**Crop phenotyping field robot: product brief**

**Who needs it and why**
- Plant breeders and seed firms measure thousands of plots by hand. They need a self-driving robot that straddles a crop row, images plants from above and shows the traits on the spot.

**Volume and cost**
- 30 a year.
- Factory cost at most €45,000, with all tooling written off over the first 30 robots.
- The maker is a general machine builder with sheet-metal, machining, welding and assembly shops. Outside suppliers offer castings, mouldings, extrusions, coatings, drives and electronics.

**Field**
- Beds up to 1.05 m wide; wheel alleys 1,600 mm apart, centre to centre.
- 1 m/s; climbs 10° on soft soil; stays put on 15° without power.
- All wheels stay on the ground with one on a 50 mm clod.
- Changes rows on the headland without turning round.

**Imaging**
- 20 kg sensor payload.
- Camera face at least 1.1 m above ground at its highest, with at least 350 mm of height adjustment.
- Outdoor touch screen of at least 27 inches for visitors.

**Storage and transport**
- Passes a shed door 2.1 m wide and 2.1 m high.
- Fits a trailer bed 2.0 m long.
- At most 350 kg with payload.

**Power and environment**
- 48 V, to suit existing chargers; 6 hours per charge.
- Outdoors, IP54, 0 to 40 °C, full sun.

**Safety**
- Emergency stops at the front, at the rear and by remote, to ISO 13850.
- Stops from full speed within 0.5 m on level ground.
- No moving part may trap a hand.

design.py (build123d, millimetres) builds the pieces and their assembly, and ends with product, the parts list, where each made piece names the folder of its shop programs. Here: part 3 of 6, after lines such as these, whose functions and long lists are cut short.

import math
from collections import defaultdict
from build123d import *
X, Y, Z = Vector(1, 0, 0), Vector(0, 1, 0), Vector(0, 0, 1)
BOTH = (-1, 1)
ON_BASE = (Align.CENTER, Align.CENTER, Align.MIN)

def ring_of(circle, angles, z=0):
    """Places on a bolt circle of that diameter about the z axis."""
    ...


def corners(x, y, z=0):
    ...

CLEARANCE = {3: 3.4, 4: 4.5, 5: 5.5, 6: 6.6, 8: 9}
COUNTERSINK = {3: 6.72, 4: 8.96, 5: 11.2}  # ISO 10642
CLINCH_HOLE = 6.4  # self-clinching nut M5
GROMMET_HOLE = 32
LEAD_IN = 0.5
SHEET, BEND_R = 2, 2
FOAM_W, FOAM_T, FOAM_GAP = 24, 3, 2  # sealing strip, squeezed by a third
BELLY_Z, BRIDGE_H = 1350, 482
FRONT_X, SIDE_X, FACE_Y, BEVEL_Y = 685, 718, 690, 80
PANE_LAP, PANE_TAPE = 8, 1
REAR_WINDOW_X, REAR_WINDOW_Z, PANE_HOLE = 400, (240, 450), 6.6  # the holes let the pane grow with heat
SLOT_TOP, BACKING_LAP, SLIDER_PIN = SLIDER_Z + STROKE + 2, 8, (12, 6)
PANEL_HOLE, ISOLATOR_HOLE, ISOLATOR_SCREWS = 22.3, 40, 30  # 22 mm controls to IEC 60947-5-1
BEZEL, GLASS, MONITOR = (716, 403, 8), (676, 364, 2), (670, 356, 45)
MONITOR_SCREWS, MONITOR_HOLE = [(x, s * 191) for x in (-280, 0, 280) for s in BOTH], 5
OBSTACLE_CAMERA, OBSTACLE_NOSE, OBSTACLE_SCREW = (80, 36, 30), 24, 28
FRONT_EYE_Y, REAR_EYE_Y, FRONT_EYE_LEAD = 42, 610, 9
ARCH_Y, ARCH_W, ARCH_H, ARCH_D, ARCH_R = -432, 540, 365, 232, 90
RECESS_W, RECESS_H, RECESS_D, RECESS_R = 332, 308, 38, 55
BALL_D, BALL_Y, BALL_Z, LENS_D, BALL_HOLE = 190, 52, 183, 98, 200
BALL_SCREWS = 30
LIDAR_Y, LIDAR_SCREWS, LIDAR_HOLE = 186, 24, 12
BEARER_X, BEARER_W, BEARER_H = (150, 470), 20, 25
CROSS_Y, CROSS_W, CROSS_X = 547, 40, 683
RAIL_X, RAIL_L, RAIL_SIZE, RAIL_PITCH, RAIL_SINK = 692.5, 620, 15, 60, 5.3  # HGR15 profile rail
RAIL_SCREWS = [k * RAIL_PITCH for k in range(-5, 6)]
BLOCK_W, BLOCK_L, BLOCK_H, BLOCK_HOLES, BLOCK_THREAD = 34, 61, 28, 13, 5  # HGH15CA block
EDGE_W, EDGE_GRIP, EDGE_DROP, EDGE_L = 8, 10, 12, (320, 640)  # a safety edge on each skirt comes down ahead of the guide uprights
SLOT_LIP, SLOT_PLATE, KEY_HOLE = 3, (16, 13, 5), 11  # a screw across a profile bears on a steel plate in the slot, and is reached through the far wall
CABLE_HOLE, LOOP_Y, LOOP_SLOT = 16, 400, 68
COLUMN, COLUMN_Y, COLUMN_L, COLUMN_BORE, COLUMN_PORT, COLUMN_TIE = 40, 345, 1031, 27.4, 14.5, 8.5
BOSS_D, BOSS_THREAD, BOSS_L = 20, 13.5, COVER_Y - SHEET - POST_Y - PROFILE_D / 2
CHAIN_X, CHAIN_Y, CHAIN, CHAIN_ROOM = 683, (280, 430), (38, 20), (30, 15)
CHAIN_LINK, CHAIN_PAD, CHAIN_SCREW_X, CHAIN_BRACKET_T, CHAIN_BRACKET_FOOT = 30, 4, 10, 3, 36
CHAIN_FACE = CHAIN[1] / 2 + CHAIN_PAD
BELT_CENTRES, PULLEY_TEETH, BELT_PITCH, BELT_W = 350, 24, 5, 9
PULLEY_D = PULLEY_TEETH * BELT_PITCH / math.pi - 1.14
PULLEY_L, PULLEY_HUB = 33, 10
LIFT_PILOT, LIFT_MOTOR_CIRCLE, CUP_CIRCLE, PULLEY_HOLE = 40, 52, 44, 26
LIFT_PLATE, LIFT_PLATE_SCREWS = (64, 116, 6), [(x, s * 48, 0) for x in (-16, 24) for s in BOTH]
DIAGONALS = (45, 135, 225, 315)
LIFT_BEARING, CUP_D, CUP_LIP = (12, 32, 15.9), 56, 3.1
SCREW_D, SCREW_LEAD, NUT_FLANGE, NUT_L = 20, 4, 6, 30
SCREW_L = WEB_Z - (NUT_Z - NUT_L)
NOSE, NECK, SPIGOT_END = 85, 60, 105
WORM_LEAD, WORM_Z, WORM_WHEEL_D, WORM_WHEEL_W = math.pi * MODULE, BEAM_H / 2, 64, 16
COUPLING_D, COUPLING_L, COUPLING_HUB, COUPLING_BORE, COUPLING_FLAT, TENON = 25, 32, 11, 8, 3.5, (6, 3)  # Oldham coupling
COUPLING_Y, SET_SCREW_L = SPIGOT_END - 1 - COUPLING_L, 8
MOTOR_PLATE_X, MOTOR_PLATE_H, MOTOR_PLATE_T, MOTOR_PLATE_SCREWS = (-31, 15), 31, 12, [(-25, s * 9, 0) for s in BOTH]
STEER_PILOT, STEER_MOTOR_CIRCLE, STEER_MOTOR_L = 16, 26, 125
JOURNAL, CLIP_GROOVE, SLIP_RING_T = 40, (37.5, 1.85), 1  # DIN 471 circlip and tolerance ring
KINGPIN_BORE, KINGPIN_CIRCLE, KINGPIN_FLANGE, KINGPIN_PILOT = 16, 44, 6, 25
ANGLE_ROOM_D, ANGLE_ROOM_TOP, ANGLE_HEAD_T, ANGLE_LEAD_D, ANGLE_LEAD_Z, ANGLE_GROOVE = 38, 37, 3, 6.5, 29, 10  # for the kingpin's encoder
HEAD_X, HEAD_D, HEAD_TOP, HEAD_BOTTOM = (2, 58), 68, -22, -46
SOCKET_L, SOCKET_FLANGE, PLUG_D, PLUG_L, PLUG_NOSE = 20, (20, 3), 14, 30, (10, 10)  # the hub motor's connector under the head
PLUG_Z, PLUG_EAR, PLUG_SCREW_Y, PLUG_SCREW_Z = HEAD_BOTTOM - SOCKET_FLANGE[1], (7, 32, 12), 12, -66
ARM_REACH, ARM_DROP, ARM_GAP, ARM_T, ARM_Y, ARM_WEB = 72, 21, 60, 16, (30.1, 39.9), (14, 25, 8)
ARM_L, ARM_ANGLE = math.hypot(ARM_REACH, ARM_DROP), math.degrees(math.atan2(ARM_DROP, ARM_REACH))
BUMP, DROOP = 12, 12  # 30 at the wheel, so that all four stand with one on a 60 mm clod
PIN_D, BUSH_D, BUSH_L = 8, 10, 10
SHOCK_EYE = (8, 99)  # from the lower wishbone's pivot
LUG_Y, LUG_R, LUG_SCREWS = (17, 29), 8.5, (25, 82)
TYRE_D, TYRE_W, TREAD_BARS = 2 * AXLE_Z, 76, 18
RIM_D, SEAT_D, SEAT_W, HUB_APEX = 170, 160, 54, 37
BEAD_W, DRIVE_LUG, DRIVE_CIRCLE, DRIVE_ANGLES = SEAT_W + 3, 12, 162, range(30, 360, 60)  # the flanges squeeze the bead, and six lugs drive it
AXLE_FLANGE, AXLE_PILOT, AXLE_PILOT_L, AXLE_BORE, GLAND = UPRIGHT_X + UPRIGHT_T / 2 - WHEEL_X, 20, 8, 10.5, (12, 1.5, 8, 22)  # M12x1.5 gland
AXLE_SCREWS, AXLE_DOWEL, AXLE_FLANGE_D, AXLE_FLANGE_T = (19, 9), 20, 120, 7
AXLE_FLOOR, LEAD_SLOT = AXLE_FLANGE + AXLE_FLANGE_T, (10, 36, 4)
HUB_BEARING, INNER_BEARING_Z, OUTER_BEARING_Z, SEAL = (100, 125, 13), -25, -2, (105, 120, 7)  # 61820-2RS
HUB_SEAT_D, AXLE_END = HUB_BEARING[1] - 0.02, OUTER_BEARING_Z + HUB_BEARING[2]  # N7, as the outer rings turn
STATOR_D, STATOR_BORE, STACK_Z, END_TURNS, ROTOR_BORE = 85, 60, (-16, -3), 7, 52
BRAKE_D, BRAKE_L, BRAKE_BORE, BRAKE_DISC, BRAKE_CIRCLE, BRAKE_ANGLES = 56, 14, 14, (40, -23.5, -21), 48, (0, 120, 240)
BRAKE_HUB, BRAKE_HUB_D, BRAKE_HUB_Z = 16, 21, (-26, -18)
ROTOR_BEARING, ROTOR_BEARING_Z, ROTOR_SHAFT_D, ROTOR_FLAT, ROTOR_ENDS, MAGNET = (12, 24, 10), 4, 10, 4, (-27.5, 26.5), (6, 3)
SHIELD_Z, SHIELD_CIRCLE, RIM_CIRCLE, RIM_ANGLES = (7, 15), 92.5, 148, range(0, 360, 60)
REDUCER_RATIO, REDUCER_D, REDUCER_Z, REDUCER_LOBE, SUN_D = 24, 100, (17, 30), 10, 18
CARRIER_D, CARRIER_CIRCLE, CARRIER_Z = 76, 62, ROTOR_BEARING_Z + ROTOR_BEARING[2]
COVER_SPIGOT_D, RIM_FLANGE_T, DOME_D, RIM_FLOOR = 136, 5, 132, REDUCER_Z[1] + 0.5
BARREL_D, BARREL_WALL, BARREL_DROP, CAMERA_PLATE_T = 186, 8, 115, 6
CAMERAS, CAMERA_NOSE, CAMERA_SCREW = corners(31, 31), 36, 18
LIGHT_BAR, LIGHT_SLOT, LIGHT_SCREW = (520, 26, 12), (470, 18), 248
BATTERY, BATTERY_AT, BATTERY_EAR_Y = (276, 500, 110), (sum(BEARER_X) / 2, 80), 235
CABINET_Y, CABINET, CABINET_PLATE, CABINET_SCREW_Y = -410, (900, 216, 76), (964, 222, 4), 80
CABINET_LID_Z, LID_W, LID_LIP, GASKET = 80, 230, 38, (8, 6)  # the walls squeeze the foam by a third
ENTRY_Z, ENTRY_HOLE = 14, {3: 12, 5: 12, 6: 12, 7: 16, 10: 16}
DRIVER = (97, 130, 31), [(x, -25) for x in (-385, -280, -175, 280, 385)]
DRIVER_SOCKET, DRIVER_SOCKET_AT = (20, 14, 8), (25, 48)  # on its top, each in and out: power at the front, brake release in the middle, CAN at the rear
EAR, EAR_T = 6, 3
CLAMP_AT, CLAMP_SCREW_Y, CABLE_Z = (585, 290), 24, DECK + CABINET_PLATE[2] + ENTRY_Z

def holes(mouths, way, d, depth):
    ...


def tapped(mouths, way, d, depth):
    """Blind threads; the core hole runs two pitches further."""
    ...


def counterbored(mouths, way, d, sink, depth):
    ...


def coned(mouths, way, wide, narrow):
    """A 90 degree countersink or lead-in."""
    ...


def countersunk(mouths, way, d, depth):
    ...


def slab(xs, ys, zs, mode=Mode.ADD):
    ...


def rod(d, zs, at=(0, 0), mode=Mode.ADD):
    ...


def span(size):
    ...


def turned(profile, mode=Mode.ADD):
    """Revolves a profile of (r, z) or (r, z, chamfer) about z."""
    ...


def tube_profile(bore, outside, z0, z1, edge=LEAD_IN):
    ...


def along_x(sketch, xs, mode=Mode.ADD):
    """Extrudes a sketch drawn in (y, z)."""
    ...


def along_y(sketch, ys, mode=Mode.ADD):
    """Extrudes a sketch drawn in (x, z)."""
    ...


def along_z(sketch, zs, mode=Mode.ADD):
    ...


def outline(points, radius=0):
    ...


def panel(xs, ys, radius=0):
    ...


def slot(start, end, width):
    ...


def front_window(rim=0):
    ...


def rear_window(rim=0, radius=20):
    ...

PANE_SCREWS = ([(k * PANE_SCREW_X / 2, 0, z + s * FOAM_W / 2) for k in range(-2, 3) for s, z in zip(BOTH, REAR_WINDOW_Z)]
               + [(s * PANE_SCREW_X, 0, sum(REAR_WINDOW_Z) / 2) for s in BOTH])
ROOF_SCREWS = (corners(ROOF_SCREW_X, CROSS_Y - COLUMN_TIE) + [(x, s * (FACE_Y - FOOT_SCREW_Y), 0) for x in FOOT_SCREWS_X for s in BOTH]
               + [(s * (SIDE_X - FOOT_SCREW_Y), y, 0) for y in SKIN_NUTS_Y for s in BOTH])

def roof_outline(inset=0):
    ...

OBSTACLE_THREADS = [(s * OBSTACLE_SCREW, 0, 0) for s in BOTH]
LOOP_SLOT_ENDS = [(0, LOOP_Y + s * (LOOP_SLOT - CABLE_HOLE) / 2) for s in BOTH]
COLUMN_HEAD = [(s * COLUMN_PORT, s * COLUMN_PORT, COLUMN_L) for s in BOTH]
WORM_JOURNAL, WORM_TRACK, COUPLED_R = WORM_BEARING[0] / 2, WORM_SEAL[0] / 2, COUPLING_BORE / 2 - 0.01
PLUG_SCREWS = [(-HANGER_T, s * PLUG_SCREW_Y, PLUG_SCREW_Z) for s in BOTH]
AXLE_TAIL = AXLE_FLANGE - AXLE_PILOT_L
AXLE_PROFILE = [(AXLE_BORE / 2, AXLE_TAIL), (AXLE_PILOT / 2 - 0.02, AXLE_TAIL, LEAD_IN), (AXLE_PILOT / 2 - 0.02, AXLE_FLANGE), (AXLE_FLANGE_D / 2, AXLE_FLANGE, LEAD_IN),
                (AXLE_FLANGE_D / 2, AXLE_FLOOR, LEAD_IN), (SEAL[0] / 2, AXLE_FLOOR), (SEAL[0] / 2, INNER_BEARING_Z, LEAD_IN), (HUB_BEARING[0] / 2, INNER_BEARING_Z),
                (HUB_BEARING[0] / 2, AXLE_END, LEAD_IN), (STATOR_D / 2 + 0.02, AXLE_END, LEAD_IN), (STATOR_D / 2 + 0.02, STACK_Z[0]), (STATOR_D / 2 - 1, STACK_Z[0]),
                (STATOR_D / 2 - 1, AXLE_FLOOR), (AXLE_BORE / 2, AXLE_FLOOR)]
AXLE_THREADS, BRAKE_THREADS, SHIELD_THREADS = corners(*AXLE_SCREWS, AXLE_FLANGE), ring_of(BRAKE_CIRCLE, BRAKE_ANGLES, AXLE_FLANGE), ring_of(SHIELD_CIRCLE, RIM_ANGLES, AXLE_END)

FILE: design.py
def lead_slot():
    return slot((0, 0), (0, -LEAD_SLOT[1]), LEAD_SLOT[0])


def make_stub_axle():
    """A drum with motor and brake inside and both wheel bearings outside. The leads pass under the brake and out through the pilot"""
    with BuildPart() as part:
        turned(AXLE_PROFILE)
        holes([(0, 0, AXLE_TAIL)], Z, GLAND[0], GLAND[2] + 2)
        holes(AXLE_THREADS, Z, 6, AXLE_FLANGE_T)
        holes(BRAKE_THREADS, Z, 3, AXLE_FLANGE_T)
        holes([(0, AXLE_DOWEL, AXLE_FLANGE)], Z, 5, AXLE_FLANGE_T)
        along_z(lead_slot(), (AXLE_FLOOR - LEAD_SLOT[2], AXLE_FLOOR), Mode.SUBTRACT)
        tapped(SHIELD_THREADS, -Z, 4, 9.5)
    return part.part


ROTOR_END_R = ROTOR_SHAFT_D / 2 - 0.02
ROTOR_PROFILE = [(0, ROTOR_ENDS[0]), (ROTOR_END_R, ROTOR_ENDS[0], LEAD_IN), (ROTOR_END_R, STACK_Z[0]), (ROTOR_BORE / 2 - 0.02, STACK_Z[0], LEAD_IN), (ROTOR_BORE / 2 - 0.02, STACK_Z[1]),
                 (ROTOR_BORE / 2 + 1.5, STACK_Z[1]), (ROTOR_BORE / 2 + 1.5, STACK_Z[1] + 2), (7.5, STACK_Z[1] + 2), (7.5, ROTOR_BEARING_Z), (ROTOR_BEARING[0] / 2, ROTOR_BEARING_Z),
                 (ROTOR_BEARING[0] / 2, CARRIER_Z, LEAD_IN), (ROTOR_END_R, CARRIER_Z), (ROTOR_END_R, ROTOR_ENDS[1], LEAD_IN), (0, ROTOR_ENDS[1])]
ROTOR_FLATS = [(ROTOR_ENDS[0], BRAKE_HUB_Z[1]), (CARRIER_Z + 0.5, ROTOR_ENDS[1])]


def make_rotor_shaft():
    """One flat drives the sun, the other the brake's hub. It isn't magnetic, as it carries the encoder's magnet"""
    with BuildPart() as part:
        turned(ROTOR_PROFILE)
        for zs in ROTOR_FLATS:
            slab((ROTOR_FLAT, ROTOR_SHAFT_D), span(ROTOR_SHAFT_D), zs, Mode.SUBTRACT)
        holes([(0, 0, ROTOR_ENDS[0])], Z, MAGNET[0] + 0.05, MAGNET[1])
    return part.part


SHIELD_FOOT, SHIELD_LIP_D = ROTOR_BEARING_Z - 2, 21
SHIELD_PROFILE = [(SHIELD_LIP_D / 2, SHIELD_FOOT), (16, SHIELD_FOOT, LEAD_IN), (16, SHIELD_Z[0]), (STATOR_D / 2 - 0.03, SHIELD_Z[0], LEAD_IN), (STATOR_D / 2 - 0.03, AXLE_END), (SEAL[0] / 2, AXLE_END),
                  (SEAL[0] / 2, SHIELD_Z[1], LEAD_IN), (CARRIER_D / 2 + 0.02, SHIELD_Z[1], 0.3), (CARRIER_D / 2 + 0.02, CARRIER_Z), (ROTOR_BEARING[1] / 2, CARRIER_Z, LEAD_IN),
                  (ROTOR_BEARING[1] / 2, ROTOR_BEARING_Z), (SHIELD_LIP_D / 2, ROTOR_BEARING_Z)]


def make_motor_shield():
    """Shuts the drum, keeps the wheel bearings on it, and carries the rotor's bearing and the reducer"""
    with BuildPart() as part:
        turned(SHIELD_PROFILE)
        countersunk(ring_of(SHIELD_CIRCLE, RIM_ANGLES, SHIELD_Z[1]), -Z, 4, SHIELD_Z[1] - AXLE_END)
        countersunk(ring_of(CARRIER_CIRCLE, DRIVE_ANGLES, SHIELD_Z[0]), Z, 4, CARRIER_Z - SHIELD_Z[0])
    return part.part


SPACER_Z = INNER_BEARING_Z + HUB_BEARING[2]
SPACER_PROFILE = tube_profile(HUB_BEARING[0] + 0.2, HUB_BEARING[0] + 7, 0, OUTER_BEARING_Z - SPACER_Z)


def make_axle_spacer():
    with BuildPart() as part:
        turned(SPACER_PROFILE)
    return part.part


HUB_COVER_Z = (-SEAT_W / 2 - RIM_FLANGE_T, -SEAT_W / 2)
HUB_COVER_PROFILE = [(SEAL[1] / 2, HUB_COVER_Z[0], LEAD_IN), (RIM_D / 2, HUB_COVER_Z[0], 1), (RIM_D / 2, HUB_COVER_Z[1], 1), (COVER_SPIGOT_D / 2 - 0.06, HUB_COVER_Z[1]),
                     (COVER_SPIGOT_D / 2 - 0.06, SPACER_Z, LEAD_IN), (HUB_SEAT_D / 2, SPACER_Z, LEAD_IN), (HUB_SEAT_D / 2, INNER_BEARING_Z), (SEAL[1] / 2, INNER_BEARING_Z)]


def make_hub_cover():
    """The wheel's inner side and inner rim flange. It is bedded on the rim in liquid gasket, which isn't drawn"""
    with BuildPart() as part:
        turned(HUB_COVER_PROFILE)
        countersunk(ring_of(RIM_CIRCLE, RIM_ANGLES, HUB_COVER_Z[0]), Z, 4, RIM_FLANGE_T)
    return part.part


RIM_EDGE, RIM_ROOM_D = (DOME_D / 2, SEAT_W / 2 + RIM_FLANGE_T), SEAL[1]
RIM_OUTSIDE = [(SEAT_D / 2 - 1, -SEAT_W / 2), (SEAT_D / 2, 1 - SEAT_W / 2), (SEAT_D / 2, SEAT_W / 2 - 1), (SEAT_D / 2 - 1, SEAT_W / 2), (DOME_D / 2, SEAT_W / 2), RIM_EDGE]
RIM_INSIDE = [(0, RIM_FLOOR), (REDUCER_D / 2 + 0.05, RIM_FLOOR), (REDUCER_D / 2 + 0.05, REDUCER_Z[0] + LEAD_IN), (REDUCER_D / 2 + 0.05 + LEAD_IN, REDUCER_Z[0]),
              (RIM_ROOM_D / 2, REDUCER_Z[0]), (RIM_ROOM_D / 2, AXLE_END), (HUB_SEAT_D / 2, AXLE_END), (HUB_SEAT_D / 2, SPACER_Z + 2), (HUB_SEAT_D / 2 + 1, SPACER_Z + 1),
              (COVER_SPIGOT_D / 2, SPACER_Z + 1), (COVER_SPIGOT_D / 2, LEAD_IN - SEAT_W / 2), (COVER_SPIGOT_D / 2 + LEAD_IN, -SEAT_W / 2)]
HUB_DOME_R = (RIM_EDGE[0] ** 2 + (HUB_APEX - RIM_EDGE[1]) ** 2) / (2 * (HUB_APEX - RIM_EDGE[1]))
RIM_POCKETS, RIM_POCKET_D = ring_of(REDUCER_D, RIM_ANGLES, REDUCER_Z[0]), REDUCER_LOBE + 0.1


def make_rim():
    """The hub's shell, with a plain domed outer face. The reducer's ring drives it by six lobes, and it drives the tyre by six grooves."""
    with BuildPart() as part:
        with BuildSketch(Plane.XZ):
            with BuildLine():
                Polyline((0, HUB_APEX), *RIM_INSIDE, *RIM_OUTSIDE)
                RadiusArc((0, HUB_APEX), RIM_EDGE, HUB_DOME_R)
            make_face()
        revolve(axis=Axis.Z)
        holes(RIM_POCKETS, Z, RIM_POCKET_D, RIM_FLOOR - REDUCER_Z[0])
        holes(ring_of(DRIVE_CIRCLE, DRIVE_ANGLES, -SEAT_W / 2), Z, DRIVE_LUG, SEAT_W)
        for s in BOTH:
            tapped(ring_of(RIM_CIRCLE, RIM_ANGLES, s * SEAT_W / 2), Z * -s, 4, 13)
    return part.part


RIM_FLANGE_PROFILE = [(DOME_D / 2 + 0.1, 0, LEAD_IN), (RIM_D / 2, 0, 1), (RIM_D / 2, RIM_FLANGE_T, 1), (DOME_D / 2 + 0.1, RIM_FLANGE_T)]


def make_rim_flange():
    """With it off, the tyre slides from the rim and the hub stays shut."""
    with BuildPart() as part:
        turned(RIM_FLANGE_PROFILE)
        countersunk(ring_of(RIM_CIRCLE, RIM_ANGLES, RIM_FLANGE_T), -Z, 4, RIM_FLANGE_T)
    return part.part


# ======================================================================== standard parts

def screw_shank(d, length, start=0):
    return [(d / 2, start), (d / 2, -length, 0.12 * d), (0, -length)]


def hex_socket(flats, top, depth):
    with BuildSketch(Plane.XY.offset(top), mode=Mode.PRIVATE) as socket:
        RegularPolygon(flats / 2, 6, major_radius=False)
    extrude(socket.sketch, -depth, mode=Mode.SUBTRACT)


def make_cap_screw(d, length):
    head, key = {3: (5.5, 2.5), 4: (7, 3), 5: (8.5, 4), 6: (10, 5), 8: (13, 6)}[d]
    with BuildPart() as part:
        turned([(0, d), (head / 2, d, d / 10), (head / 2, 0), *screw_shank(d, length)])
        hex_socket(key, d, 0.55 * d)
    return part.part


def make_button_screw(d, length):
    r, high, key = 0.95 * d if d < 6 else 5.25, 0.55 * d, {4: 2.5, 5: 3, 6: 4}[d]
    with BuildPart() as part:
        turned([(0, high), (0.4 * r, high), (0.9 * r, 0.4 * high), (r, 0.15 * high), (r, 0), *screw_shank(d, length)])
        hex_socket(key, high, 0.65 * high)
    return part.part


def make_countersunk_screw(d, length):
    head = COUNTERSINK[d]
    with BuildPart() as part:
        turned([(0, 0), (head / 2, 0), *screw_shank(d, length, (d - head) / 2)])
        hex_socket({3: 2, 4: 2.5, 5: 3}[d], 0, 0.44 * d)
    return part.part


def make_set_screw(d, length):
    with BuildPart() as part:
        turned([(0, 0), *screw_shank(d, length)])
        hex_socket(d / 2, 0, 0.6 * d)
    return part.part


def make_slot_plate():
    """Lies in a profile's slot, along x, and clamps its lips under a screw's head; the spring ball that keeps its place isn't drawn"""
    with BuildPart() as part:
        slab(span(SLOT_PLATE[0]), span(SLOT_PLATE[1]), (-SLOT_PLATE[2], 0))
        holes([(0, 0, 0)], -Z, CLEARANCE[6], SLOT_PLATE[2])
    return part.part


NIPPLE_THREAD = 5.5


def make_grease_nipple():
    with BuildPart() as part:
        with BuildSketch():
            RegularPolygon(3.5, 6, major_radius=False)
        extrude(amount=3)
        turned([(0, 0), *screw_shank(6, NIPPLE_THREAD)])
        coned([(0, 0, 3)], -Z, 6, 2)
    return part.part


SHOULDER_THREAD = 11


def make_shoulder_screw(length):
    """ISO 7379, shoulder 8, thread M6."""
    with BuildPart() as part:
        turned([(0, 5.5), (6.5, 5.5, 0.6), (6.5, 0), (PIN_D / 2 - 0.02, 0), (PIN_D / 2 - 0.02, -length), *screw_shank(6, length + SHOULDER_THREAD, -length)])
        hex_socket(4, 5.5, 3.3)
    return part.part


def make_nut(d, flats, height, collar=0, flange=0):
    with BuildPart() as part:
        with BuildSketch():
            RegularPolygon(flats / 2, 6, major_radius=False)
        extrude(amount=height)
        if collar:
            rod(0.92 * flats, (height, height + collar))
        if flange:
            rod(flange, (0, height / 5))
        holes([(0, 0, 0)], Z, d, height + collar)
    return part.part


def make_clinch_nut():
    with BuildPart() as part:
        turned([(2.5, -0.9), (CLINCH_HOLE / 2, -0.9), (CLINCH_HOLE / 2, 0), (4.35, 0), (4.35, 2), (2.5, 2)])
    return part.part


def make_dowel(d, length):
    with BuildPart() as part:
        turned([(0, 0), (d / 2, 0, d / 10), (d / 2, length, d / 10), (0, length)])
    return part.part


def make_magnet():
    with BuildPart() as part:
        turned([(0, 0), (MAGNET[0] / 2, 0, 0.2), (MAGNET[0] / 2, MAGNET[1], 0.2), (0, MAGNET[1])])
    return part.part


def make_gland():
    d, _, thread, length = GLAND
    with BuildPart() as part:
        add(make_nut(d, 15, 3.5))
        turned([(3.5, -thread), (d / 2, -thread), (d / 2, 5.5), (8.35, 5.5), (8.35, 16), (7.95, 17.2), (6, length), (3.5, length)])
    return part.part


def make_circlip():
    with BuildPart() as part:
        rod(JOURNAL + 6, (0.05, CLIP_GROOVE[1] - 0.05))
        holes([(0, 0, 0)], Z, CLIP_GROOVE[0], CLIP_GROOVE[1])
        slab((-JOURNAL, 0), span(4), (0, CLIP_GROOVE[1]), Mode.SUBTRACT)
    return part.part


def make_tolerance_ring():
    """Its waves are drawn as a plain wall that presses on journal and bore"""
    with BuildPart() as part:
        turned(tube_profile(JOURNAL - 0.04, JOURNAL + 2 * SLIP_RING_T + 0.04, 0.2, WORM_WHEEL_W - 0.2, 0.2))
        slab((-JOURNAL, 0), span(2), (0, WORM_WHEEL_W), Mode.SUBTRACT)
    return part.part


def make_sleeve(bore, outside, length, edge=0.3):
    with BuildPart() as part:
        turned(tube_profile(bore, outside, 0, length, edge))
    return part.part


def make_inner_ring(size, share=0.32):
    bore, outside, width = size
    return make_sleeve(bore, bore + share * (outside - bore), width, LEAD_IN)


def make_outer_ring(size, share=0.32):
    """With the cage and seals, which stand back from its faces."""
    bore, outside, width = size
    inner, land = (bore + share * (outside - bore)) / 2 + 0.2, (bore + 0.68 * (outside - bore)) / 2
    with BuildPart() as part:
        turned([(inner, 0.5), (land, 0.5), (land, 0), (outside / 2, 0, LEAD_IN), (outside / 2, width, LEAD_IN), (land, width), (land, width - 0.5), (inner, width - 0.5)])
    return part.part


def make_flanged_bush():
    with BuildPart() as part:
        turned([(PIN_D / 2 + 0.02, 1), (7.5, 1), (7.5, 0), (BUSH_D / 2 + 0.02, 0), (BUSH_D / 2 + 0.02, 1 - BUSH_L, 0.3), (PIN_D / 2 + 0.02, 1 - BUSH_L)])
    return part.part


def make_o_ring(bore, cord):
    with BuildPart() as part:
        Torus((bore + cord) / 2, cord / 2)
    return part.part


def make_grommet(hole=GROMMET_HOLE, wall=SHEET, body=4, lip=1.2):
    r = hole / 2
    with BuildPart() as part:
        turned([(r - body, -lip), (r + lip, -lip, lip / 2), (r + lip, 0), (r, 0), (r, wall), (r + lip, wall), (r + lip, wall + lip, lip / 2), (r - body, wall + lip)])
    return part.part


def make_sealing_grommet(d):
    return make_grommet(ENTRY_HOLE[d], SHEET, (ENTRY_HOLE[d] - d) / 2)


# The leads through a shut grommet: where each lies, and its diameter
BOX_LEADS = [(x, y, 4) for x, y, _ in corners(6, 5)]
ROOF_LEADS = [(s * 5, 0, 5) for s in BOTH]
POD_LEADS = [(0, 0, 8), (0, FRONT_EYE_LEAD, 5)]
SEALING_WASHER, LEAD_BUSH = (5.2, 12, 1.5), (2.5, ANGLE_LEAD_D + 0.9, 8)


def make_shut_grommet(leads, hole=GROMMET_HOLE, wall=SHEET):
    with BuildPart() as part:
        add(make_grommet(hole, wall))
        rod(hole - 4, (0, SHEET))
        for x, y, d in leads:
            holes([(x, y, 0)], Z, d, SHEET)
    return part.part


def make_pane_tape():
    with BuildPart() as part:
        along_y(front_window(PANE_LAP), (-PANE_TAPE, 0))
        along_y(front_window(), (-PANE_TAPE, 0), Mode.SUBTRACT)
    return part.part


def make_pane_gasket():
    with BuildPart() as part:
        along_y(rear_window(FOAM_W, 8), (-FOAM_T, 0))
        along_y(rear_window(), (-FOAM_T, 0), Mode.SUBTRACT)
        holes(PANE_SCREWS, -Y, PANE_HOLE, FOAM_T)
    return part.part

def make_roof_gasket():
    """Round the roof's edge and along both cross tubes."""
    with BuildPart() as part:
        along_z(roof_outline(), (-FOAM_T, 0))
        along_z(roof_outline(FOAM_W), (-FOAM_T, 0), Mode.SUBTRACT)
        for s in BOTH:
            slab(span(2 * SIDE_X - FOAM_W), [s * CROSS_Y + y - s * COLUMN_TIE / 2 for y in span(FOAM_W)], (-FOAM_T, 0))
        holes(ROOF_SCREWS, -Z, CLEARANCE[6], FOAM_T)
    return part.part


def make_cabinet_gasket():
    width, thickness = GASKET
    with BuildPart() as part:
        for s, mode in ((1, Mode.ADD), (-1, Mode.SUBTRACT)):
            along_z(panel(*[span(size - SHEET + s * width) for size in CABINET[:2]]), (-thickness, 0), mode)
    return part.part


def make_cabinet_standoff():
    with BuildPart() as part:
        with BuildSketch():
            RegularPolygon(4, 6, major_radius=False)
        extrude(amount=CABINET_LID_Z)
        turned([(0, 0), *screw_shank(5, STUD_L)])
        holes([(0, 0, CABINET_LID_Z)], -Z, 5, STUD_L)
    return part.part


def make_weld_boss(length):
    with BuildPart() as part:
        turned([(0, 0), (BOSS_D / 2, 0), (BOSS_D / 2, length, LEAD_IN), (0, length)])
        holes([(0, 0, length)], -Z, 6, BOSS_THREAD)
    return part.part


def make_weld_pin():
    d, length = SLIDER_PIN
    with BuildPart() as part:
        turned([(0, 0), (d / 2, 0), (d / 2, length, LEAD_IN), (0, length)])
    return part.part


# ======================================================================== bought units

def make_tyre():
    """A chevron tread on a cellular core, drawn as one solid"""
    r, half = TYRE_D / 2, TYRE_W / 2
    bead = [(RIM_D / 2 + 0.2, SEAT_W / 2 + 4), (RIM_D / 2 + 0.2, BEAD_W / 2), (SEAT_D / 2 - 0.5, BEAD_W / 2)]
    with BuildPart(mode=Mode.PRIVATE) as groove:
        with BuildSketch(Plane.XZ):
            with BuildLine():
                floor = ThreePointArc((r - 18, -half - 2), (r - 4, 0), (r - 18, half + 2))
                Polyline(floor @ 0, (r + 5, -half - 2), (r + 5, half + 2), floor @ 1)
            make_face()
        revolve(axis=Axis.Z)
        along_x(outline([(-14, 0), (12, -half), (15.5, -half), (-10.5, 0), (15.5, half), (12, half)]), (-r - 10, 30 - r), Mode.INTERSECT)
    with BuildPart() as part:
        with BuildSketch(Plane.XZ):
            with BuildLine():
                Polyline(*bead, *[(a, -b) for a, b in bead[::-1]])
                for s in BOTH:
                    ThreePointArc((bead[0][0], s * bead[0][1]), (r - 24, s * half), (r - 9, s * (half - 6)))
                ThreePointArc((r - 9, half - 6), (r, 0), (r - 9, 6 - half))
            make_face()
        revolve(axis=Axis.Z)
        with PolarLocations(0, TREAD_BARS, 180 / TREAD_BARS):
            add(groove.part, mode=Mode.SUBTRACT)
        for x, y, _ in ring_of(DRIVE_CIRCLE, DRIVE_ANGLES):
            rod(DRIVE_LUG, span(SEAT_W), (x, y))
    return part.part


def make_hub_stator():
    (low, high), (inner, outer) = STACK_Z, (STATOR_BORE / 2, STATOR_D / 2)
    with BuildPart() as part:
        turned([(inner, low), (inner + 1, low), (inner + 1, low - END_TURNS, 1.5), (outer - 2, low - END_TURNS, 1.5), (outer - 2, low), (outer, low), (outer, high),
                (outer - 2, high), (outer - 2, high + END_TURNS, 1.5), (inner + 1, high + END_TURNS, 1.5), (inner + 1, high), (inner, high)])
        with Locations((0, 0, sum(STACK_Z) / 2)), PolarLocations(inner, 18):
            Box(1.6, 2, high - low, mode=Mode.SUBTRACT)
    return part.part


def make_hub_rotor():
    with BuildPart() as part:
        turned(tube_profile(ROTOR_BORE, STATOR_BORE - 1, *STACK_Z, 0.3))
        with Locations((0, 0, sum(STACK_Z) / 2)), PolarLocations(STATOR_BORE / 2, 20):
            Box(4, 1, STACK_Z[1] - STACK_Z[0], mode=Mode.SUBTRACT)
    return part.part


def flatted_bore(zs):
    """Goes on the rotor shaft, and turns with its flat."""
    with BuildSketch(mode=Mode.PRIVATE) as bore:
        Circle(ROTOR_SHAFT_D / 2 + 0.01)
        add(panel((ROTOR_FLAT + 0.03, ROTOR_SHAFT_D), span(ROTOR_SHAFT_D)), mode=Mode.SUBTRACT)
    along_z(bore.sketch, zs, Mode.SUBTRACT)


def make_brake_magnet():
    """A sealed-in unit with its gap set by its maker: without current, its springs push its armature on to the disc and the disc on to its end plate. Drawn released"""
    d, low, high = BRAKE_DISC
    with BuildPart() as part:
        turned(tube_profile(BRAKE_BORE, BRAKE_D, AXLE_FLOOR, AXLE_FLOOR + BRAKE_L, 0.3))
        rod(d + 1, (low - 0.1, high + 0.1), mode=Mode.SUBTRACT)
        rod(BRAKE_HUB_D + 1, (BRAKE_HUB_Z[0] - 0.5, AXLE_FLOOR + BRAKE_L), mode=Mode.SUBTRACT)
        countersunk(ring_of(BRAKE_CIRCLE, BRAKE_ANGLES, AXLE_FLOOR + BRAKE_L), -Z, 3, BRAKE_L)
    return part.part


def brake_square(play=0):
    with BuildSketch(mode=Mode.PRIVATE) as shape:
        Rectangle(BRAKE_HUB + play, BRAKE_HUB + play)
        Circle((BRAKE_HUB_D + play) / 2, mode=Mode.INTERSECT)
    return shape.sketch


def make_brake_hub():
    """Steel, bonded on the shaft's flat. At 1.3 N m its square presses the disc with 8 MPa, and the flat with 55"""
    with BuildPart() as part:
        along_z(brake_square(), BRAKE_HUB_Z)
        chamfer(part.faces().sort_by(Axis.Z)[0].edges(), LEAD_IN)
        flatted_bore(BRAKE_HUB_Z)
    return part.part


def make_brake_disc():
    """It slides on the hub's square, and so finds its own place between armature and end plate"""
    with BuildPart() as part:
        rod(BRAKE_DISC[0], BRAKE_DISC[1:])
        along_z(brake_square(0.08), BRAKE_DISC[1:], Mode.SUBTRACT)
    return part.part


def make_wheel_encoder():
    with BuildPart() as part:
        rod(BRAKE_BORE - 0.1, (AXLE_FLOOR, ROTOR_ENDS[0] - 1.5))
    return part.part


CARRIER_THREADS, RING_FLOOR = ring_of(CARRIER_CIRCLE, DRIVE_ANGLES, CARRIER_Z), REDUCER_Z[1] - 2


def make_reducer_carrier():
    """It stands still, with its stepped planets inside"""
    with BuildPart() as part:
        turned(tube_profile(SUN_D + 0.4, CARRIER_D, CARRIER_Z, RING_FLOOR - 0.5, 0.3))
        holes(CARRIER_THREADS, Z, 4, 10.5)
    return part.part


def make_reducer_sun():
    zs = (CARRIER_Z + 1, RING_FLOOR - 0.5)
    with BuildPart() as part:
        rod(SUN_D, zs)
        flatted_bore(zs)
    return part.part


def make_reducer_ring():
    with BuildPart() as part:
        turned([(0, RING_FLOOR), (CARRIER_D / 2 + 0.3, RING_FLOOR), (CARRIER_D / 2 + 0.3, REDUCER_Z[0]), (REDUCER_D / 2, REDUCER_Z[0]), (REDUCER_D / 2, REDUCER_Z[1], LEAD_IN), (0, REDUCER_Z[1])])
        for x, y, _ in RIM_POCKETS:
            rod(REDUCER_LOBE, REDUCER_Z, (x, y))
    return part.part


def shock_length(lift):
    """Eye to eye, with the wishbones lifted by that angle."""
    angle = math.radians(ARM_ANGLE - lift)
    return math.hypot(ARM_L * math.cos(angle) - SHOCK_EYE[0], SHOCK_EYE[1] - ARM_GAP + ARM_L * math.sin(angle))


SHOCK_L, SHOCK_SEAT, SHOCK_TUBE, SPRING_D, SPRING_WIRE, SPRING_TURNS = shock_length(0), (12, 16), 54, 32, 5.5, 6


def shock_eye(z):
    holes([(-LUG_Y[0], 0, z)], X, PIN_D + 0.02, 2 * LUG_Y[0])


def make_damper_body():
    with BuildPart() as part:
        Cylinder(6.5, 2 * LUG_Y[0] - 0.4, rotation=(0, 90, 0))
        turned([(0, 0), (5.5, 0), (5.5, SHOCK_SEAT[0]), (16.5, SHOCK_SEAT[0], 2), (16.5, SHOCK_SEAT[1]), (9, SHOCK_SEAT[1]), (9, SHOCK_TUBE), (4.03, SHOCK_TUBE),
                (4.03, SHOCK_TUBE - 4), (6.5, SHOCK_TUBE - 4), (6.5, 22), (0, 22)])
        shock_eye(0)
    return part.part


def make_damper_rod():
    piston, collar = SHOCK_TUBE - 4 - (shock_length(-DROOP) - SHOCK_L), SHOCK_TUBE + SHOCK_L - shock_length(BUMP)
    near, far = (SHOCK_L - z for z in SHOCK_SEAT)
    with BuildPart() as part:
        with Locations((0, 0, SHOCK_L)):
            Cylinder(6.5, 2 * LUG_Y[0] - 0.4, rotation=(0, 90, 0))
        turned([(0, piston - 8), (6.47, piston - 8), (6.47, piston), (4, piston), (4, collar), (8, collar), (8, far), (16.5, far), (16.5, near, 2), (5.5, near), (5.5, SHOCK_L), (0, SHOCK_L)])
        shock_eye(SHOCK_L)
    return part.part


def make_damper_spring():
    length, coil = SHOCK_L - 2 * SHOCK_SEAT[1], (SPRING_D - SPRING_WIRE) / 2
    with BuildPart() as part:
        path = Edge.make_helix(length / SPRING_TURNS, length, coil)
        with BuildSketch(Plane(path @ 0, z_dir=path % 0)):
            Circle(SPRING_WIRE / 2)
        sweep(path=path, is_frenet=True)
        split(bisect_by=Plane.XY.offset(0.01), keep=Keep.TOP)
        split(bisect_by=Plane.XY.offset(length - 0.01), keep=Keep.BOTTOM)
    return part.part


def make_steering_gearmotor():
    with BuildPart() as part:
        turned([(4.05, -3), (STEER_PILOT / 2, -3, 0.3), (STEER_PILOT / 2, 0), (16, 0), (16, 44), (15.5, 44), (15.5, 46), (16, 46), (16, 108), (15, 108), (15, STEER_MOTOR_L, 1), (0, STEER_MOTOR_L), (0, 20), (4.05, 20)])
        holes(ring_of(STEER_MOTOR_CIRCLE, DIAGONALS), Z, 3, 6)
    return part.part


def make_steering_motor_shaft():
    tip = COUPLING_Y + COUPLING_L - COUPLING_HUB - SPIGOT_END - MOTOR_PLATE_T
    with BuildPart() as part:
        turned([(0, tip), (COUPLED_R, tip, LEAD_IN), (COUPLED_R, 19.9), (0, 19.9)])
        slab((COUPLING_FLAT, COUPLING_BORE), span(COUPLING_BORE), (tip, -MOTOR_PLATE_T / 2), Mode.SUBTRACT)
    return part.part


COUPLING_THREAD, COUPLING_WALL = (COUPLING_D / 2, 0, COUPLING_HUB / 2), COUPLING_D / 2 - COUPLING_FLAT


def make_coupling_hub():
    """Its tenon and its set screw lie along x"""
    with BuildPart() as part:
        turned(tube_profile(COUPLING_BORE, COUPLING_D, 0, COUPLING_HUB + TENON[1], 0.3))
        for s in BOTH:
            slab(span(COUPLING_D), (s * TENON[0] / 2, s * COUPLING_D), (COUPLING_HUB, COUPLING_HUB + TENON[1]), Mode.SUBTRACT)
        holes([COUPLING_THREAD], -X, 5, COUPLING_D / 2)
    return part.part


def make_coupling_disc():
    """Slides on both hubs' tenons, which cross; z = 0 is its middle"""
    half, width = COUPLING_L / 2 - COUPLING_HUB - 0.1, TENON[0] + 0.04
    with BuildPart() as part:
        rod(COUPLING_D, (-half, half))
        slab(span(COUPLING_D), span(width), (-half, TENON[1] - half), Mode.SUBTRACT)
        slab(span(width), span(COUPLING_D), (half - TENON[1], half), Mode.SUBTRACT)
    return part.part


PLUG_THREADS = [(HEAD_X[0], y, z) for _, y, z in PLUG_SCREWS]


def make_wheel_socket():
    """Moulded on the leg's cable, keyed, and pressed into the head; a groove drains the post past it"""
    (flange, _), (nose, depth), body = SOCKET_FLANGE, PLUG_NOSE, KINGPIN_BORE / 2 + 0.2
    with BuildPart() as part:
        turned([(nose / 2, PLUG_Z, LEAD_IN), (flange / 2, PLUG_Z), (flange / 2, HEAD_BOTTOM), (body, HEAD_BOTTOM), (body, HEAD_BOTTOM + SOCKET_L, 1), (0, HEAD_BOTTOM + SOCKET_L),
                (0, PLUG_Z + depth + 0.5), (nose / 2, PLUG_Z + depth + 0.5)])
        slab((nose / 2 - 1, nose / 2 + 0.5), span(2), (PLUG_Z + 1, PLUG_Z + depth + 0.5))
        slab((body - 1.5, flange), span(2), (PLUG_Z, HEAD_BOTTOM + SOCKET_L), Mode.SUBTRACT)
    return part.part


def make_wheel_plug():
    """Moulded on the hub's lead and screwed to the hanger plate, it mates as the wheel module is lifted to the head"""
    (nose, depth), (thick, wide, high) = PLUG_NOSE, PLUG_EAR
    with BuildPart() as part:
        turned([(0, PLUG_Z - PLUG_L), (PLUG_D / 2, PLUG_Z - PLUG_L, 2), (PLUG_D / 2, PLUG_Z), (nose / 2 - 0.05, PLUG_Z), (nose / 2 - 0.05, PLUG_Z + depth, 1), (0, PLUG_Z + depth)])
        slab((HEAD_X[0], HEAD_X[0] + thick), span(wide), [PLUG_SCREW_Z + z for z in span(high)])
        slab((nose / 2 - 1.2, nose), span(2.4), (PLUG_Z, PLUG_Z + depth), Mode.SUBTRACT)
        holes(PLUG_THREADS, X, 4, thick)
    return part.part


LIFT_MOTOR_L, SHAFT_FLAT = 205, 5


def pulley_journal():
    """A 12 mm shaft end with a flat and an M5 thread."""
    turned([(0, 0), (LIFT_BEARING[0] / 2, 0), (LIFT_BEARING[0] / 2, PULLEY_L - 0.3, 1), (0, PULLEY_L - 0.3)])
    slab((SHAFT_FLAT, LIFT_BEARING[0]), span(LIFT_BEARING[0]), (0, PULLEY_L), Mode.SUBTRACT)
    holes([(0, 0, PULLEY_L - 0.3)], -Z, 5, 12)


def make_lift_gearmotor():
    with BuildPart() as part:
        rod(60, (-62, 0))
        along_z(panel(span(60), span(60), 6), (-180, -62))
        rod(54, (-LIFT_MOTOR_L, -180))
        rod(LIFT_PILOT, (0, 3))
        holes([(0, 0, 3)], -Z, 22, 3)
        holes([(0, 0, 0)], -Z, 17.1, 30)
        holes(ring_of(LIFT_MOTOR_CIRCLE, DIAGONALS), -Z, 5, 10)
    return part.part


def make_lift_motor_shaft():
    with BuildPart() as part:
        rod(17, (-29.9 - LIFT_PLATE[2], 0))
        pulley_journal()
    return part.part


def make_lift_screw():
    """Rolled Tr20x4, its ends machined by its seller; its thread isn't drawn"""
    with BuildPart() as part:
        rod(SCREW_D, (-SCREW_L, -LIFT_BEARING[2]))
        rod(LIFT_BEARING[0], (-LIFT_BEARING[2], 0))
        pulley_journal()
        holes([(0, 0, -SCREW_L)], Z, 5, 12)
    return part.part


def make_lift_nut():
    """Its seller mills the flange square to suit the column"""
    with BuildPart() as part:
        along_z(panel(span(COLUMN), span(COLUMN), 2), (0, NUT_FLANGE))
        turned([(0, 0), (0, -NUT_L), (13.5, -NUT_L, LEAD_IN), (13.5, 0)])
        holes([(0, 0, NUT_FLANGE)], -Z, SCREW_D + 0.1, NUT_L + NUT_FLANGE)
        holes([(x, y, 0) for x, y, _ in COLUMN_HEAD], Z, CLEARANCE[5], NUT_FLANGE)
    return part.part


def make_pulley():
    """Wide enough for both belts"""
    r = PULLEY_D / 2
    with BuildPart() as part:
        turned([(0, 0), (9, 0), (9, PULLEY_HUB), (22, PULLEY_HUB), (22, PULLEY_HUB + 1), (r, PULLEY_HUB + 1), (r, PULLEY_L - 1), (22, PULLEY_L - 1), (22, PULLEY_L), (0, PULLEY_L)])
        with BuildSketch(Plane.XY.offset(PULLEY_HUB + 1)):
            with PolarLocations(r, PULLEY_TEETH):
                SlotOverall(4.4, 3.1)
        extrude(amount=PULLEY_L - PULLEY_HUB - 2, mode=Mode.SUBTRACT)
        with BuildSketch():
            Circle(LIFT_BEARING[0] / 2 + 0.01)
            add(panel((SHAFT_FLAT + 0.02, r), span(PULLEY_D)), mode=Mode.SUBTRACT)
        extrude(amount=PULLEY_L, mode=Mode.SUBTRACT)
    return part.part


def make_belt():
    with BuildPart() as part:  # teeth left off
        along_z(slot((0, 0), (BELT_CENTRES, 0), PULLEY_D + 3.6), (0, BELT_W))
        along_z(slot((0, 0), (BELT_CENTRES, 0), PULLEY_D), (0, BELT_W), Mode.SUBTRACT)
    return part.part


def rail_section(play=0):
    half = [(7.5 + play, 0), (7.5 + play, 5 + play), (5.5 + play, 7 + play), (5.5 + play, 9 - play), (7.5 + play, 11 - play), (7.5 + play, RAIL_SIZE + play)]
    return outline(half + [(-x, y) for x, y in half[::-1]])


def make_guide_rail():
    with BuildPart() as part:
        along_z(rail_section(), span(RAIL_L))
        counterbored([(0, RAIL_SIZE, z) for z in RAIL_SCREWS], -Y, 4, RAIL_SINK, RAIL_SIZE)
    return part.part


BLOCK_THREADS = [(x, BLOCK_H, z) for x, z, _ in corners(BLOCK_HOLES, BLOCK_HOLES)]


def make_guide_block():
    with BuildPart() as part:
        slab(span(BLOCK_W), (4.3, BLOCK_H), span(40))
        slab(span(BLOCK_W - 1), (4.3, BLOCK_H - 1), span(BLOCK_L))
        along_z(rail_section(0.05), span(BLOCK_L), Mode.SUBTRACT)
        holes(BLOCK_THREADS, -Y, 4, BLOCK_THREAD)
    return part.part


SWITCH_L = (-18, 26)


def make_home_switch():
    with BuildPart() as part:
        rod(8, SWITCH_L)
    return part.part


def make_monitor():
    """Its bezel lies on the pod's face, y = 0."""
    with BuildPart() as part:
        along_y(panel(span(BEZEL[0]), span(BEZEL[1]), 8), (-BEZEL[2], 0))
        chamfer(part.faces().sort_by(Axis.Y)[0].edges(), 2)
        slab(span(MONITOR[0]), (0, MONITOR[2]), span(MONITOR[1]))
        slab(span(GLASS[0] + 2.4), (-BEZEL[2], GLASS[2] + 1 - BEZEL[2]), span(GLASS[1] + 2.4), Mode.SUBTRACT)
        holes([(x, 0, z) for x, z in MONITOR_SCREWS], -Y, 4, 6.5)
    return part.part


def make_touch_glass():
    with BuildPart() as part:
        slab(span(GLASS[0]), (0, GLASS[2]), span(GLASS[1]))
    return part.part


BALL_REACH, BALL_WALL = ARCH_D - SHEET - BALL_Y, 4
BALL_THREADS = corners(BALL_SCREWS, BALL_SCREWS, -BALL_REACH)


def make_camera_socket():
    """The pan and tilt camera's base: z points forward from the ball's centre, y up."""
    wall, r = BALL_Y - RECESS_D, BALL_D / 2
    with BuildPart() as part:
        turned([(0, -BALL_REACH), (50, -BALL_REACH), (50, -140), (r + 4, -100), (r + 4, wall + 0.5), (r + 8, wall + 0.5), (r + 8, wall + 3), (r + 1, wall + 3), (r + 1, -98), (0, -98)])
        rod(22, (-98, 0), (0, -25))
        holes(BALL_THREADS, Z, 5, 12)
        slab(span(24), (-37, -13), (-20, 12))
        with Locations(Plane((0, -13, 0), z_dir=Y)):
            Cylinder(6, 25, align=ON_BASE)
    return part.part


def make_camera_gimbal():
    with BuildPart() as part:
        Cylinder(8, BALL_D - BALL_WALL - 2, rotation=(0, 90, 0))
        Box(30, 25.8, 24)
        holes([(0, -13, 0)], Y, 12.1, 26)
    return part.part


LENS_Z = math.sqrt(BALL_D ** 2 - LENS_D ** 2) / 2


def make_camera_ball():
    r = BALL_D / 2
    with BuildPart() as part:
        Sphere(r)
        Sphere(r - BALL_WALL, mode=Mode.SUBTRACT)
        slab(span(BALL_D), span(BALL_D), (-r, -45), Mode.SUBTRACT)
        holes([(0, 0, LENS_Z - 8)], Z, LENS_D, r)
        rod(LENS_D + 8, (LENS_Z - 8, LENS_Z - 4))
        rod(60, (30, LENS_Z - 8))
        holes([(2 - r, 0, 0)], X, 16.1, BALL_D - 4)
    return part.part


def make_camera_lens():
    with BuildPart() as part:
        with BuildSketch(Plane.XZ):
            with BuildLine():
                Polyline((0, LENS_Z + 5), (0, LENS_Z - 4), (LENS_D / 2, LENS_Z - 4), (LENS_D / 2, LENS_Z))
                TangentArc((0, LENS_Z + 5), (LENS_D / 2, LENS_Z), tangent=(1, 0))
            make_face()
        revolve(axis=Axis.Z)
    return part.part


STUD_L, ANTENNA_BASE, PADDLE_Z, PADDLE = 12, (22, 62), 154, (56, 136, 14)


def make_antenna_base():
    with BuildPart() as part:
        turned([(0, -STUD_L), (6, -STUD_L, 0.8), (6, 0), (ANTENNA_BASE[0] / 2, 0), (ANTENNA_BASE[0] / 2, ANTENNA_BASE[1], 1), (0, ANTENNA_BASE[1])])
        holes([(0, 0, ANTENNA_BASE[1])], -Z, 6, 15)
    return part.part


def make_antenna_rod():
    with BuildPart() as part:
        rod(6, (ANTENNA_BASE[1] - 15, PADDLE_Z + 8))
    return part.part


def paddle_outline(inset=0):
    width, length, _ = PADDLE
    return slot((0, PADDLE_Z + width / 2), (0, PADDLE_Z + length - width / 2), width - 2 * inset)


def make_antenna_paddle():
    half = PADDLE[2] / 2
    with BuildPart() as part:
        along_y(paddle_outline(), (-half, half))
        fillet(part.edges().filter_by(Axis.Y, reverse=True), 3)
        along_y(paddle_outline(12), (-half, 2 - half), Mode.SUBTRACT)
        holes([(0, 0, PADDLE_Z - 1)], Z, 6, 9)
    return part.part


def make_antenna_radome():
    with BuildPart() as part:
        along_y(paddle_outline(12), (-PADDLE[2] / 2, 2 - PADDLE[2] / 2))
    return part.part


def make_gnss_antenna():
    with BuildPart() as part:
        turned([(0, -STUD_L), (6, -STUD_L, 0.8), (6, 0), (40, 0), (55, 14), (55, 22), (45, 36), (20, 44), (0, 45)])
    return part.part


def make_lidar():
    with BuildPart() as part:
        turned([(0, 0), (38, 0), (38, 18), (35, 19), (35, 39, 3), (0, 39)])
        holes([(s * LIDAR_SCREWS, 0, 0) for s in BOTH], Z, 4, 8)
    return part.part


def make_crop_camera(width, height):
    """It looks down through its nose"""
    with BuildPart() as part:
        along_z(panel(span(width), span(width), 4), (0, height))
        rod(CAMERA_NOSE, (-CAMERA_PLATE_T, 0))
        holes([(0, 0, -CAMERA_PLATE_T)], Z, CAMERA_NOSE - 8, 2)
        holes([(s * CAMERA_SCREW, -s * CAMERA_SCREW, 0) for s in BOTH], Z, 4, 8)
    return part.part


def make_obstacle_camera():
    """It looks down through its nose, 70 degrees to each side and 55 ahead and behind"""
    width, depth, height = OBSTACLE_CAMERA
    with BuildPart() as part:
        along_z(panel(span(width), span(depth), 4), (0, height))
        rod(OBSTACLE_NOSE, (-SHEET - 0.5, 0))
        holes(OBSTACLE_THREADS, Z, 4, 8)
    return part.part


def make_safety_edge(length):
    """Clips on a skirt, whose edge is z = 0. It trips at 20 N and then gives 6 more, while the lift stops in 2"""
    tip = EDGE_W / 2 - EDGE_DROP
    with BuildPart() as part:
        along_y(slot((0, tip), (0, EDGE_GRIP), EDGE_W), span(length))
        slab(span(EDGE_W), span(length), (EDGE_GRIP, EDGE_GRIP + EDGE_W), Mode.SUBTRACT)
        slab(span(SHEET - 0.2), span(length), (0, EDGE_GRIP), Mode.SUBTRACT)
        along_y(slot((0, tip), (0, -EDGE_W / 2), EDGE_W - 3), span(length - 8), Mode.SUBTRACT)
    return part.part


def make_light_bar():
    with BuildPart() as part:
        Box(*LIGHT_BAR, align=ON_BASE)
        along_z(panel(span(LIGHT_SLOT[0] - 2), span(LIGHT_SLOT[1] - 2), 3), (-SHEET, 0))
        holes([(s * LIGHT_SCREW, 0, 0) for s in BOTH], Z, 4, 8)
    return part.part


def make_cased_unit(size, fins=0):
    """A bought case on a flange with two screw holes"""
    w, d, h = size
    with BuildPart() as part:
        along_z(panel(span(w), span(d), 3), (0, h))
        slab(span(min(w - 6, 60)), span(d + 4 * EAR), (0, EAR_T))
        holes([(0, s * (d / 2 + EAR), 0) for s in BOTH], Z, CLEARANCE[4], EAR_T)
        if fins:
            with Locations((0, 0, h)), GridLocations(w / (fins + 1), 1, fins, 1):
                Box(4, d / 2, 8, mode=Mode.SUBTRACT)
    return part.part


def make_servo_driver():
    with BuildPart() as part:
        add(make_cased_unit(DRIVER[0], 8))
        with Locations((0, 0, DRIVER[0][2])), GridLocations(2 * DRIVER_SOCKET_AT[0], DRIVER_SOCKET_AT[1], 2, 3):
            Box(*DRIVER_SOCKET, align=ON_BASE)
    return part.part


BATTERY_SCREWS = corners((BEARER_X[1] - BEARER_X[0]) / 2, BATTERY_EAR_Y, EAR_T)


def make_battery():
    with BuildPart() as part:
        along_z(panel(span(BATTERY[0]), span(BATTERY[1]), 8), (0, BATTERY[2]))
        for s in BOTH:
            slab(span(BEARER_X[1] - BEARER_X[0] + BEARER_W), (s * BATTERY_EAR_Y - 15, s * BATTERY_EAR_Y + 15), (0, EAR_T))
        holes(BATTERY_SCREWS, -Z, CLEARANCE[6], EAR_T)
    return part.part


PANEL_DEPTH, PANEL_NUT = 45, (22, 27, 4)


def make_stop_button():
    with BuildPart() as part:
        turned([(0, -PANEL_DEPTH), (9.5, -PANEL_DEPTH), (9.5, -14), (11, -14), (11, 0), (15, 0), (15, 8), (10, 8), (10, 16), (20, 16), (20, 24), (14, 29), (0, 30)])
    return part.part


def make_panel_socket():
    with BuildPart() as part:
        turned([(0, -PANEL_DEPTH), (9.5, -PANEL_DEPTH), (9.5, -14), (11, -14), (11, 0), (17, 0), (17, 14, 2), (0, 14)])
    return part.part


def make_isolator():
    """Its flange lies behind the fascia, at z = 0"""
    with BuildPart() as part:
        along_z(panel(span(2 * ISOLATOR_SCREWS + 16), span(60), 6), (-PANEL_DEPTH, 0))
        rod(ISOLATOR_HOLE - 2, (0, 10))
        slab(span(10), span(ISOLATOR_HOLE - 6), (10, 28))
        holes([(s * ISOLATOR_SCREWS, 0, 0) for s in BOTH], -Z, 5, 12)
    return part.part


CLAMP_H = CABLE_Z - SHEET
CLAMP_WAYS = {"far wheel": (18, 0, 7), "far steering": (0, -3.5, 6), "near steering": (0, 3.5, 6), "near wheel": (-18, 0, 7)}


def make_loop_grommet():
    """Grips the four cables where they leave the top rail"""
    ends = [(0, y - LOOP_Y) for _, y in LOOP_SLOT_ENDS]
    with BuildPart() as part:
        along_z(slot(*ends, CABLE_HOLE + 0.4), (-5, 0))
        along_z(slot(*ends, CABLE_HOLE + 4), (0, 3))
        for y, x, d in CLAMP_WAYS.values():
            holes([(x, y, 3)], -Z, d, 8)
    return part.part


CHAIN_THREADS = [(s * CHAIN_SCREW_X, 0, CHAIN_LINK / 2) for s in BOTH]


def make_chain_end():
    """An end link of the energy chain; y = 0 lies on its bracket. The links between the ends are drawn as two bands among the cables"""
    with BuildPart() as part:
        slab(span(CHAIN[0]), (0, CHAIN_PAD + CHAIN[1]), (0, CHAIN_LINK))
        slab(span(CHAIN_ROOM[0]), [CHAIN_FACE + y for y in span(CHAIN_ROOM[1])], (0, CHAIN_LINK), Mode.SUBTRACT)
        holes(CHAIN_THREADS, Y, 4, 6)
    return part.part


def make_cable_clamp():
    with BuildPart() as part:
        Box(16, 2 * CLAMP_SCREW_Y + 14, CLAMP_H + 14, align=ON_BASE)
        for y, z, d in CLAMP_WAYS.values():
            holes([(-8, y, CLAMP_H + z)], X, d + 0.2, 16)
        holes([(0, s * CLAMP_SCREW_Y, 0) for s in BOTH], Z, 5, 12)
    return part.part


# ======================================================================== where each copy sits, in the order of assembly

places, bodies, named = defaultdict(list), defaultdict(list), {}
joins, joints, loops, couples, stops, springs, drives, cables = [], [], [], [], [], [], [], []
HERE = Location()
BRIDGE = Pos(0, 0, BELLY_Z)
LEGS = {"left": Rot(0, 0, 180), "right": HERE}
CORNERS = {("left", 1): "front left", ("left", -1): "rear left", ("right", -1): "front right", ("right", 1): "rear right"}
SCREWS = {"Cap screw": "ISO4762", "Button screw": "ISO7380", "Countersunk screw": "ISO10642", "Set screw": "ISO4026"}


def listed(piece):
    """A piece's name in the parts list: the robot shakes, so every screw has a locking patch."""
    return f"{piece}, nylon patch" if piece.rpartition(" ")[0] in SCREWS else piece


def facing(origin, z_dir, x_dir=None):
    return Location(Plane(Vector(origin), x_dir=x_dir, z_dir=z_dir))


def point(frame, at):
    return [round(v, 3) for v in (frame * Pos(Vector(at))).position]


def heading(frame, way):
    return Vector(*[round(v, 5) for v in ((frame * Pos(Vector(way))).position - frame.position).normalized()])
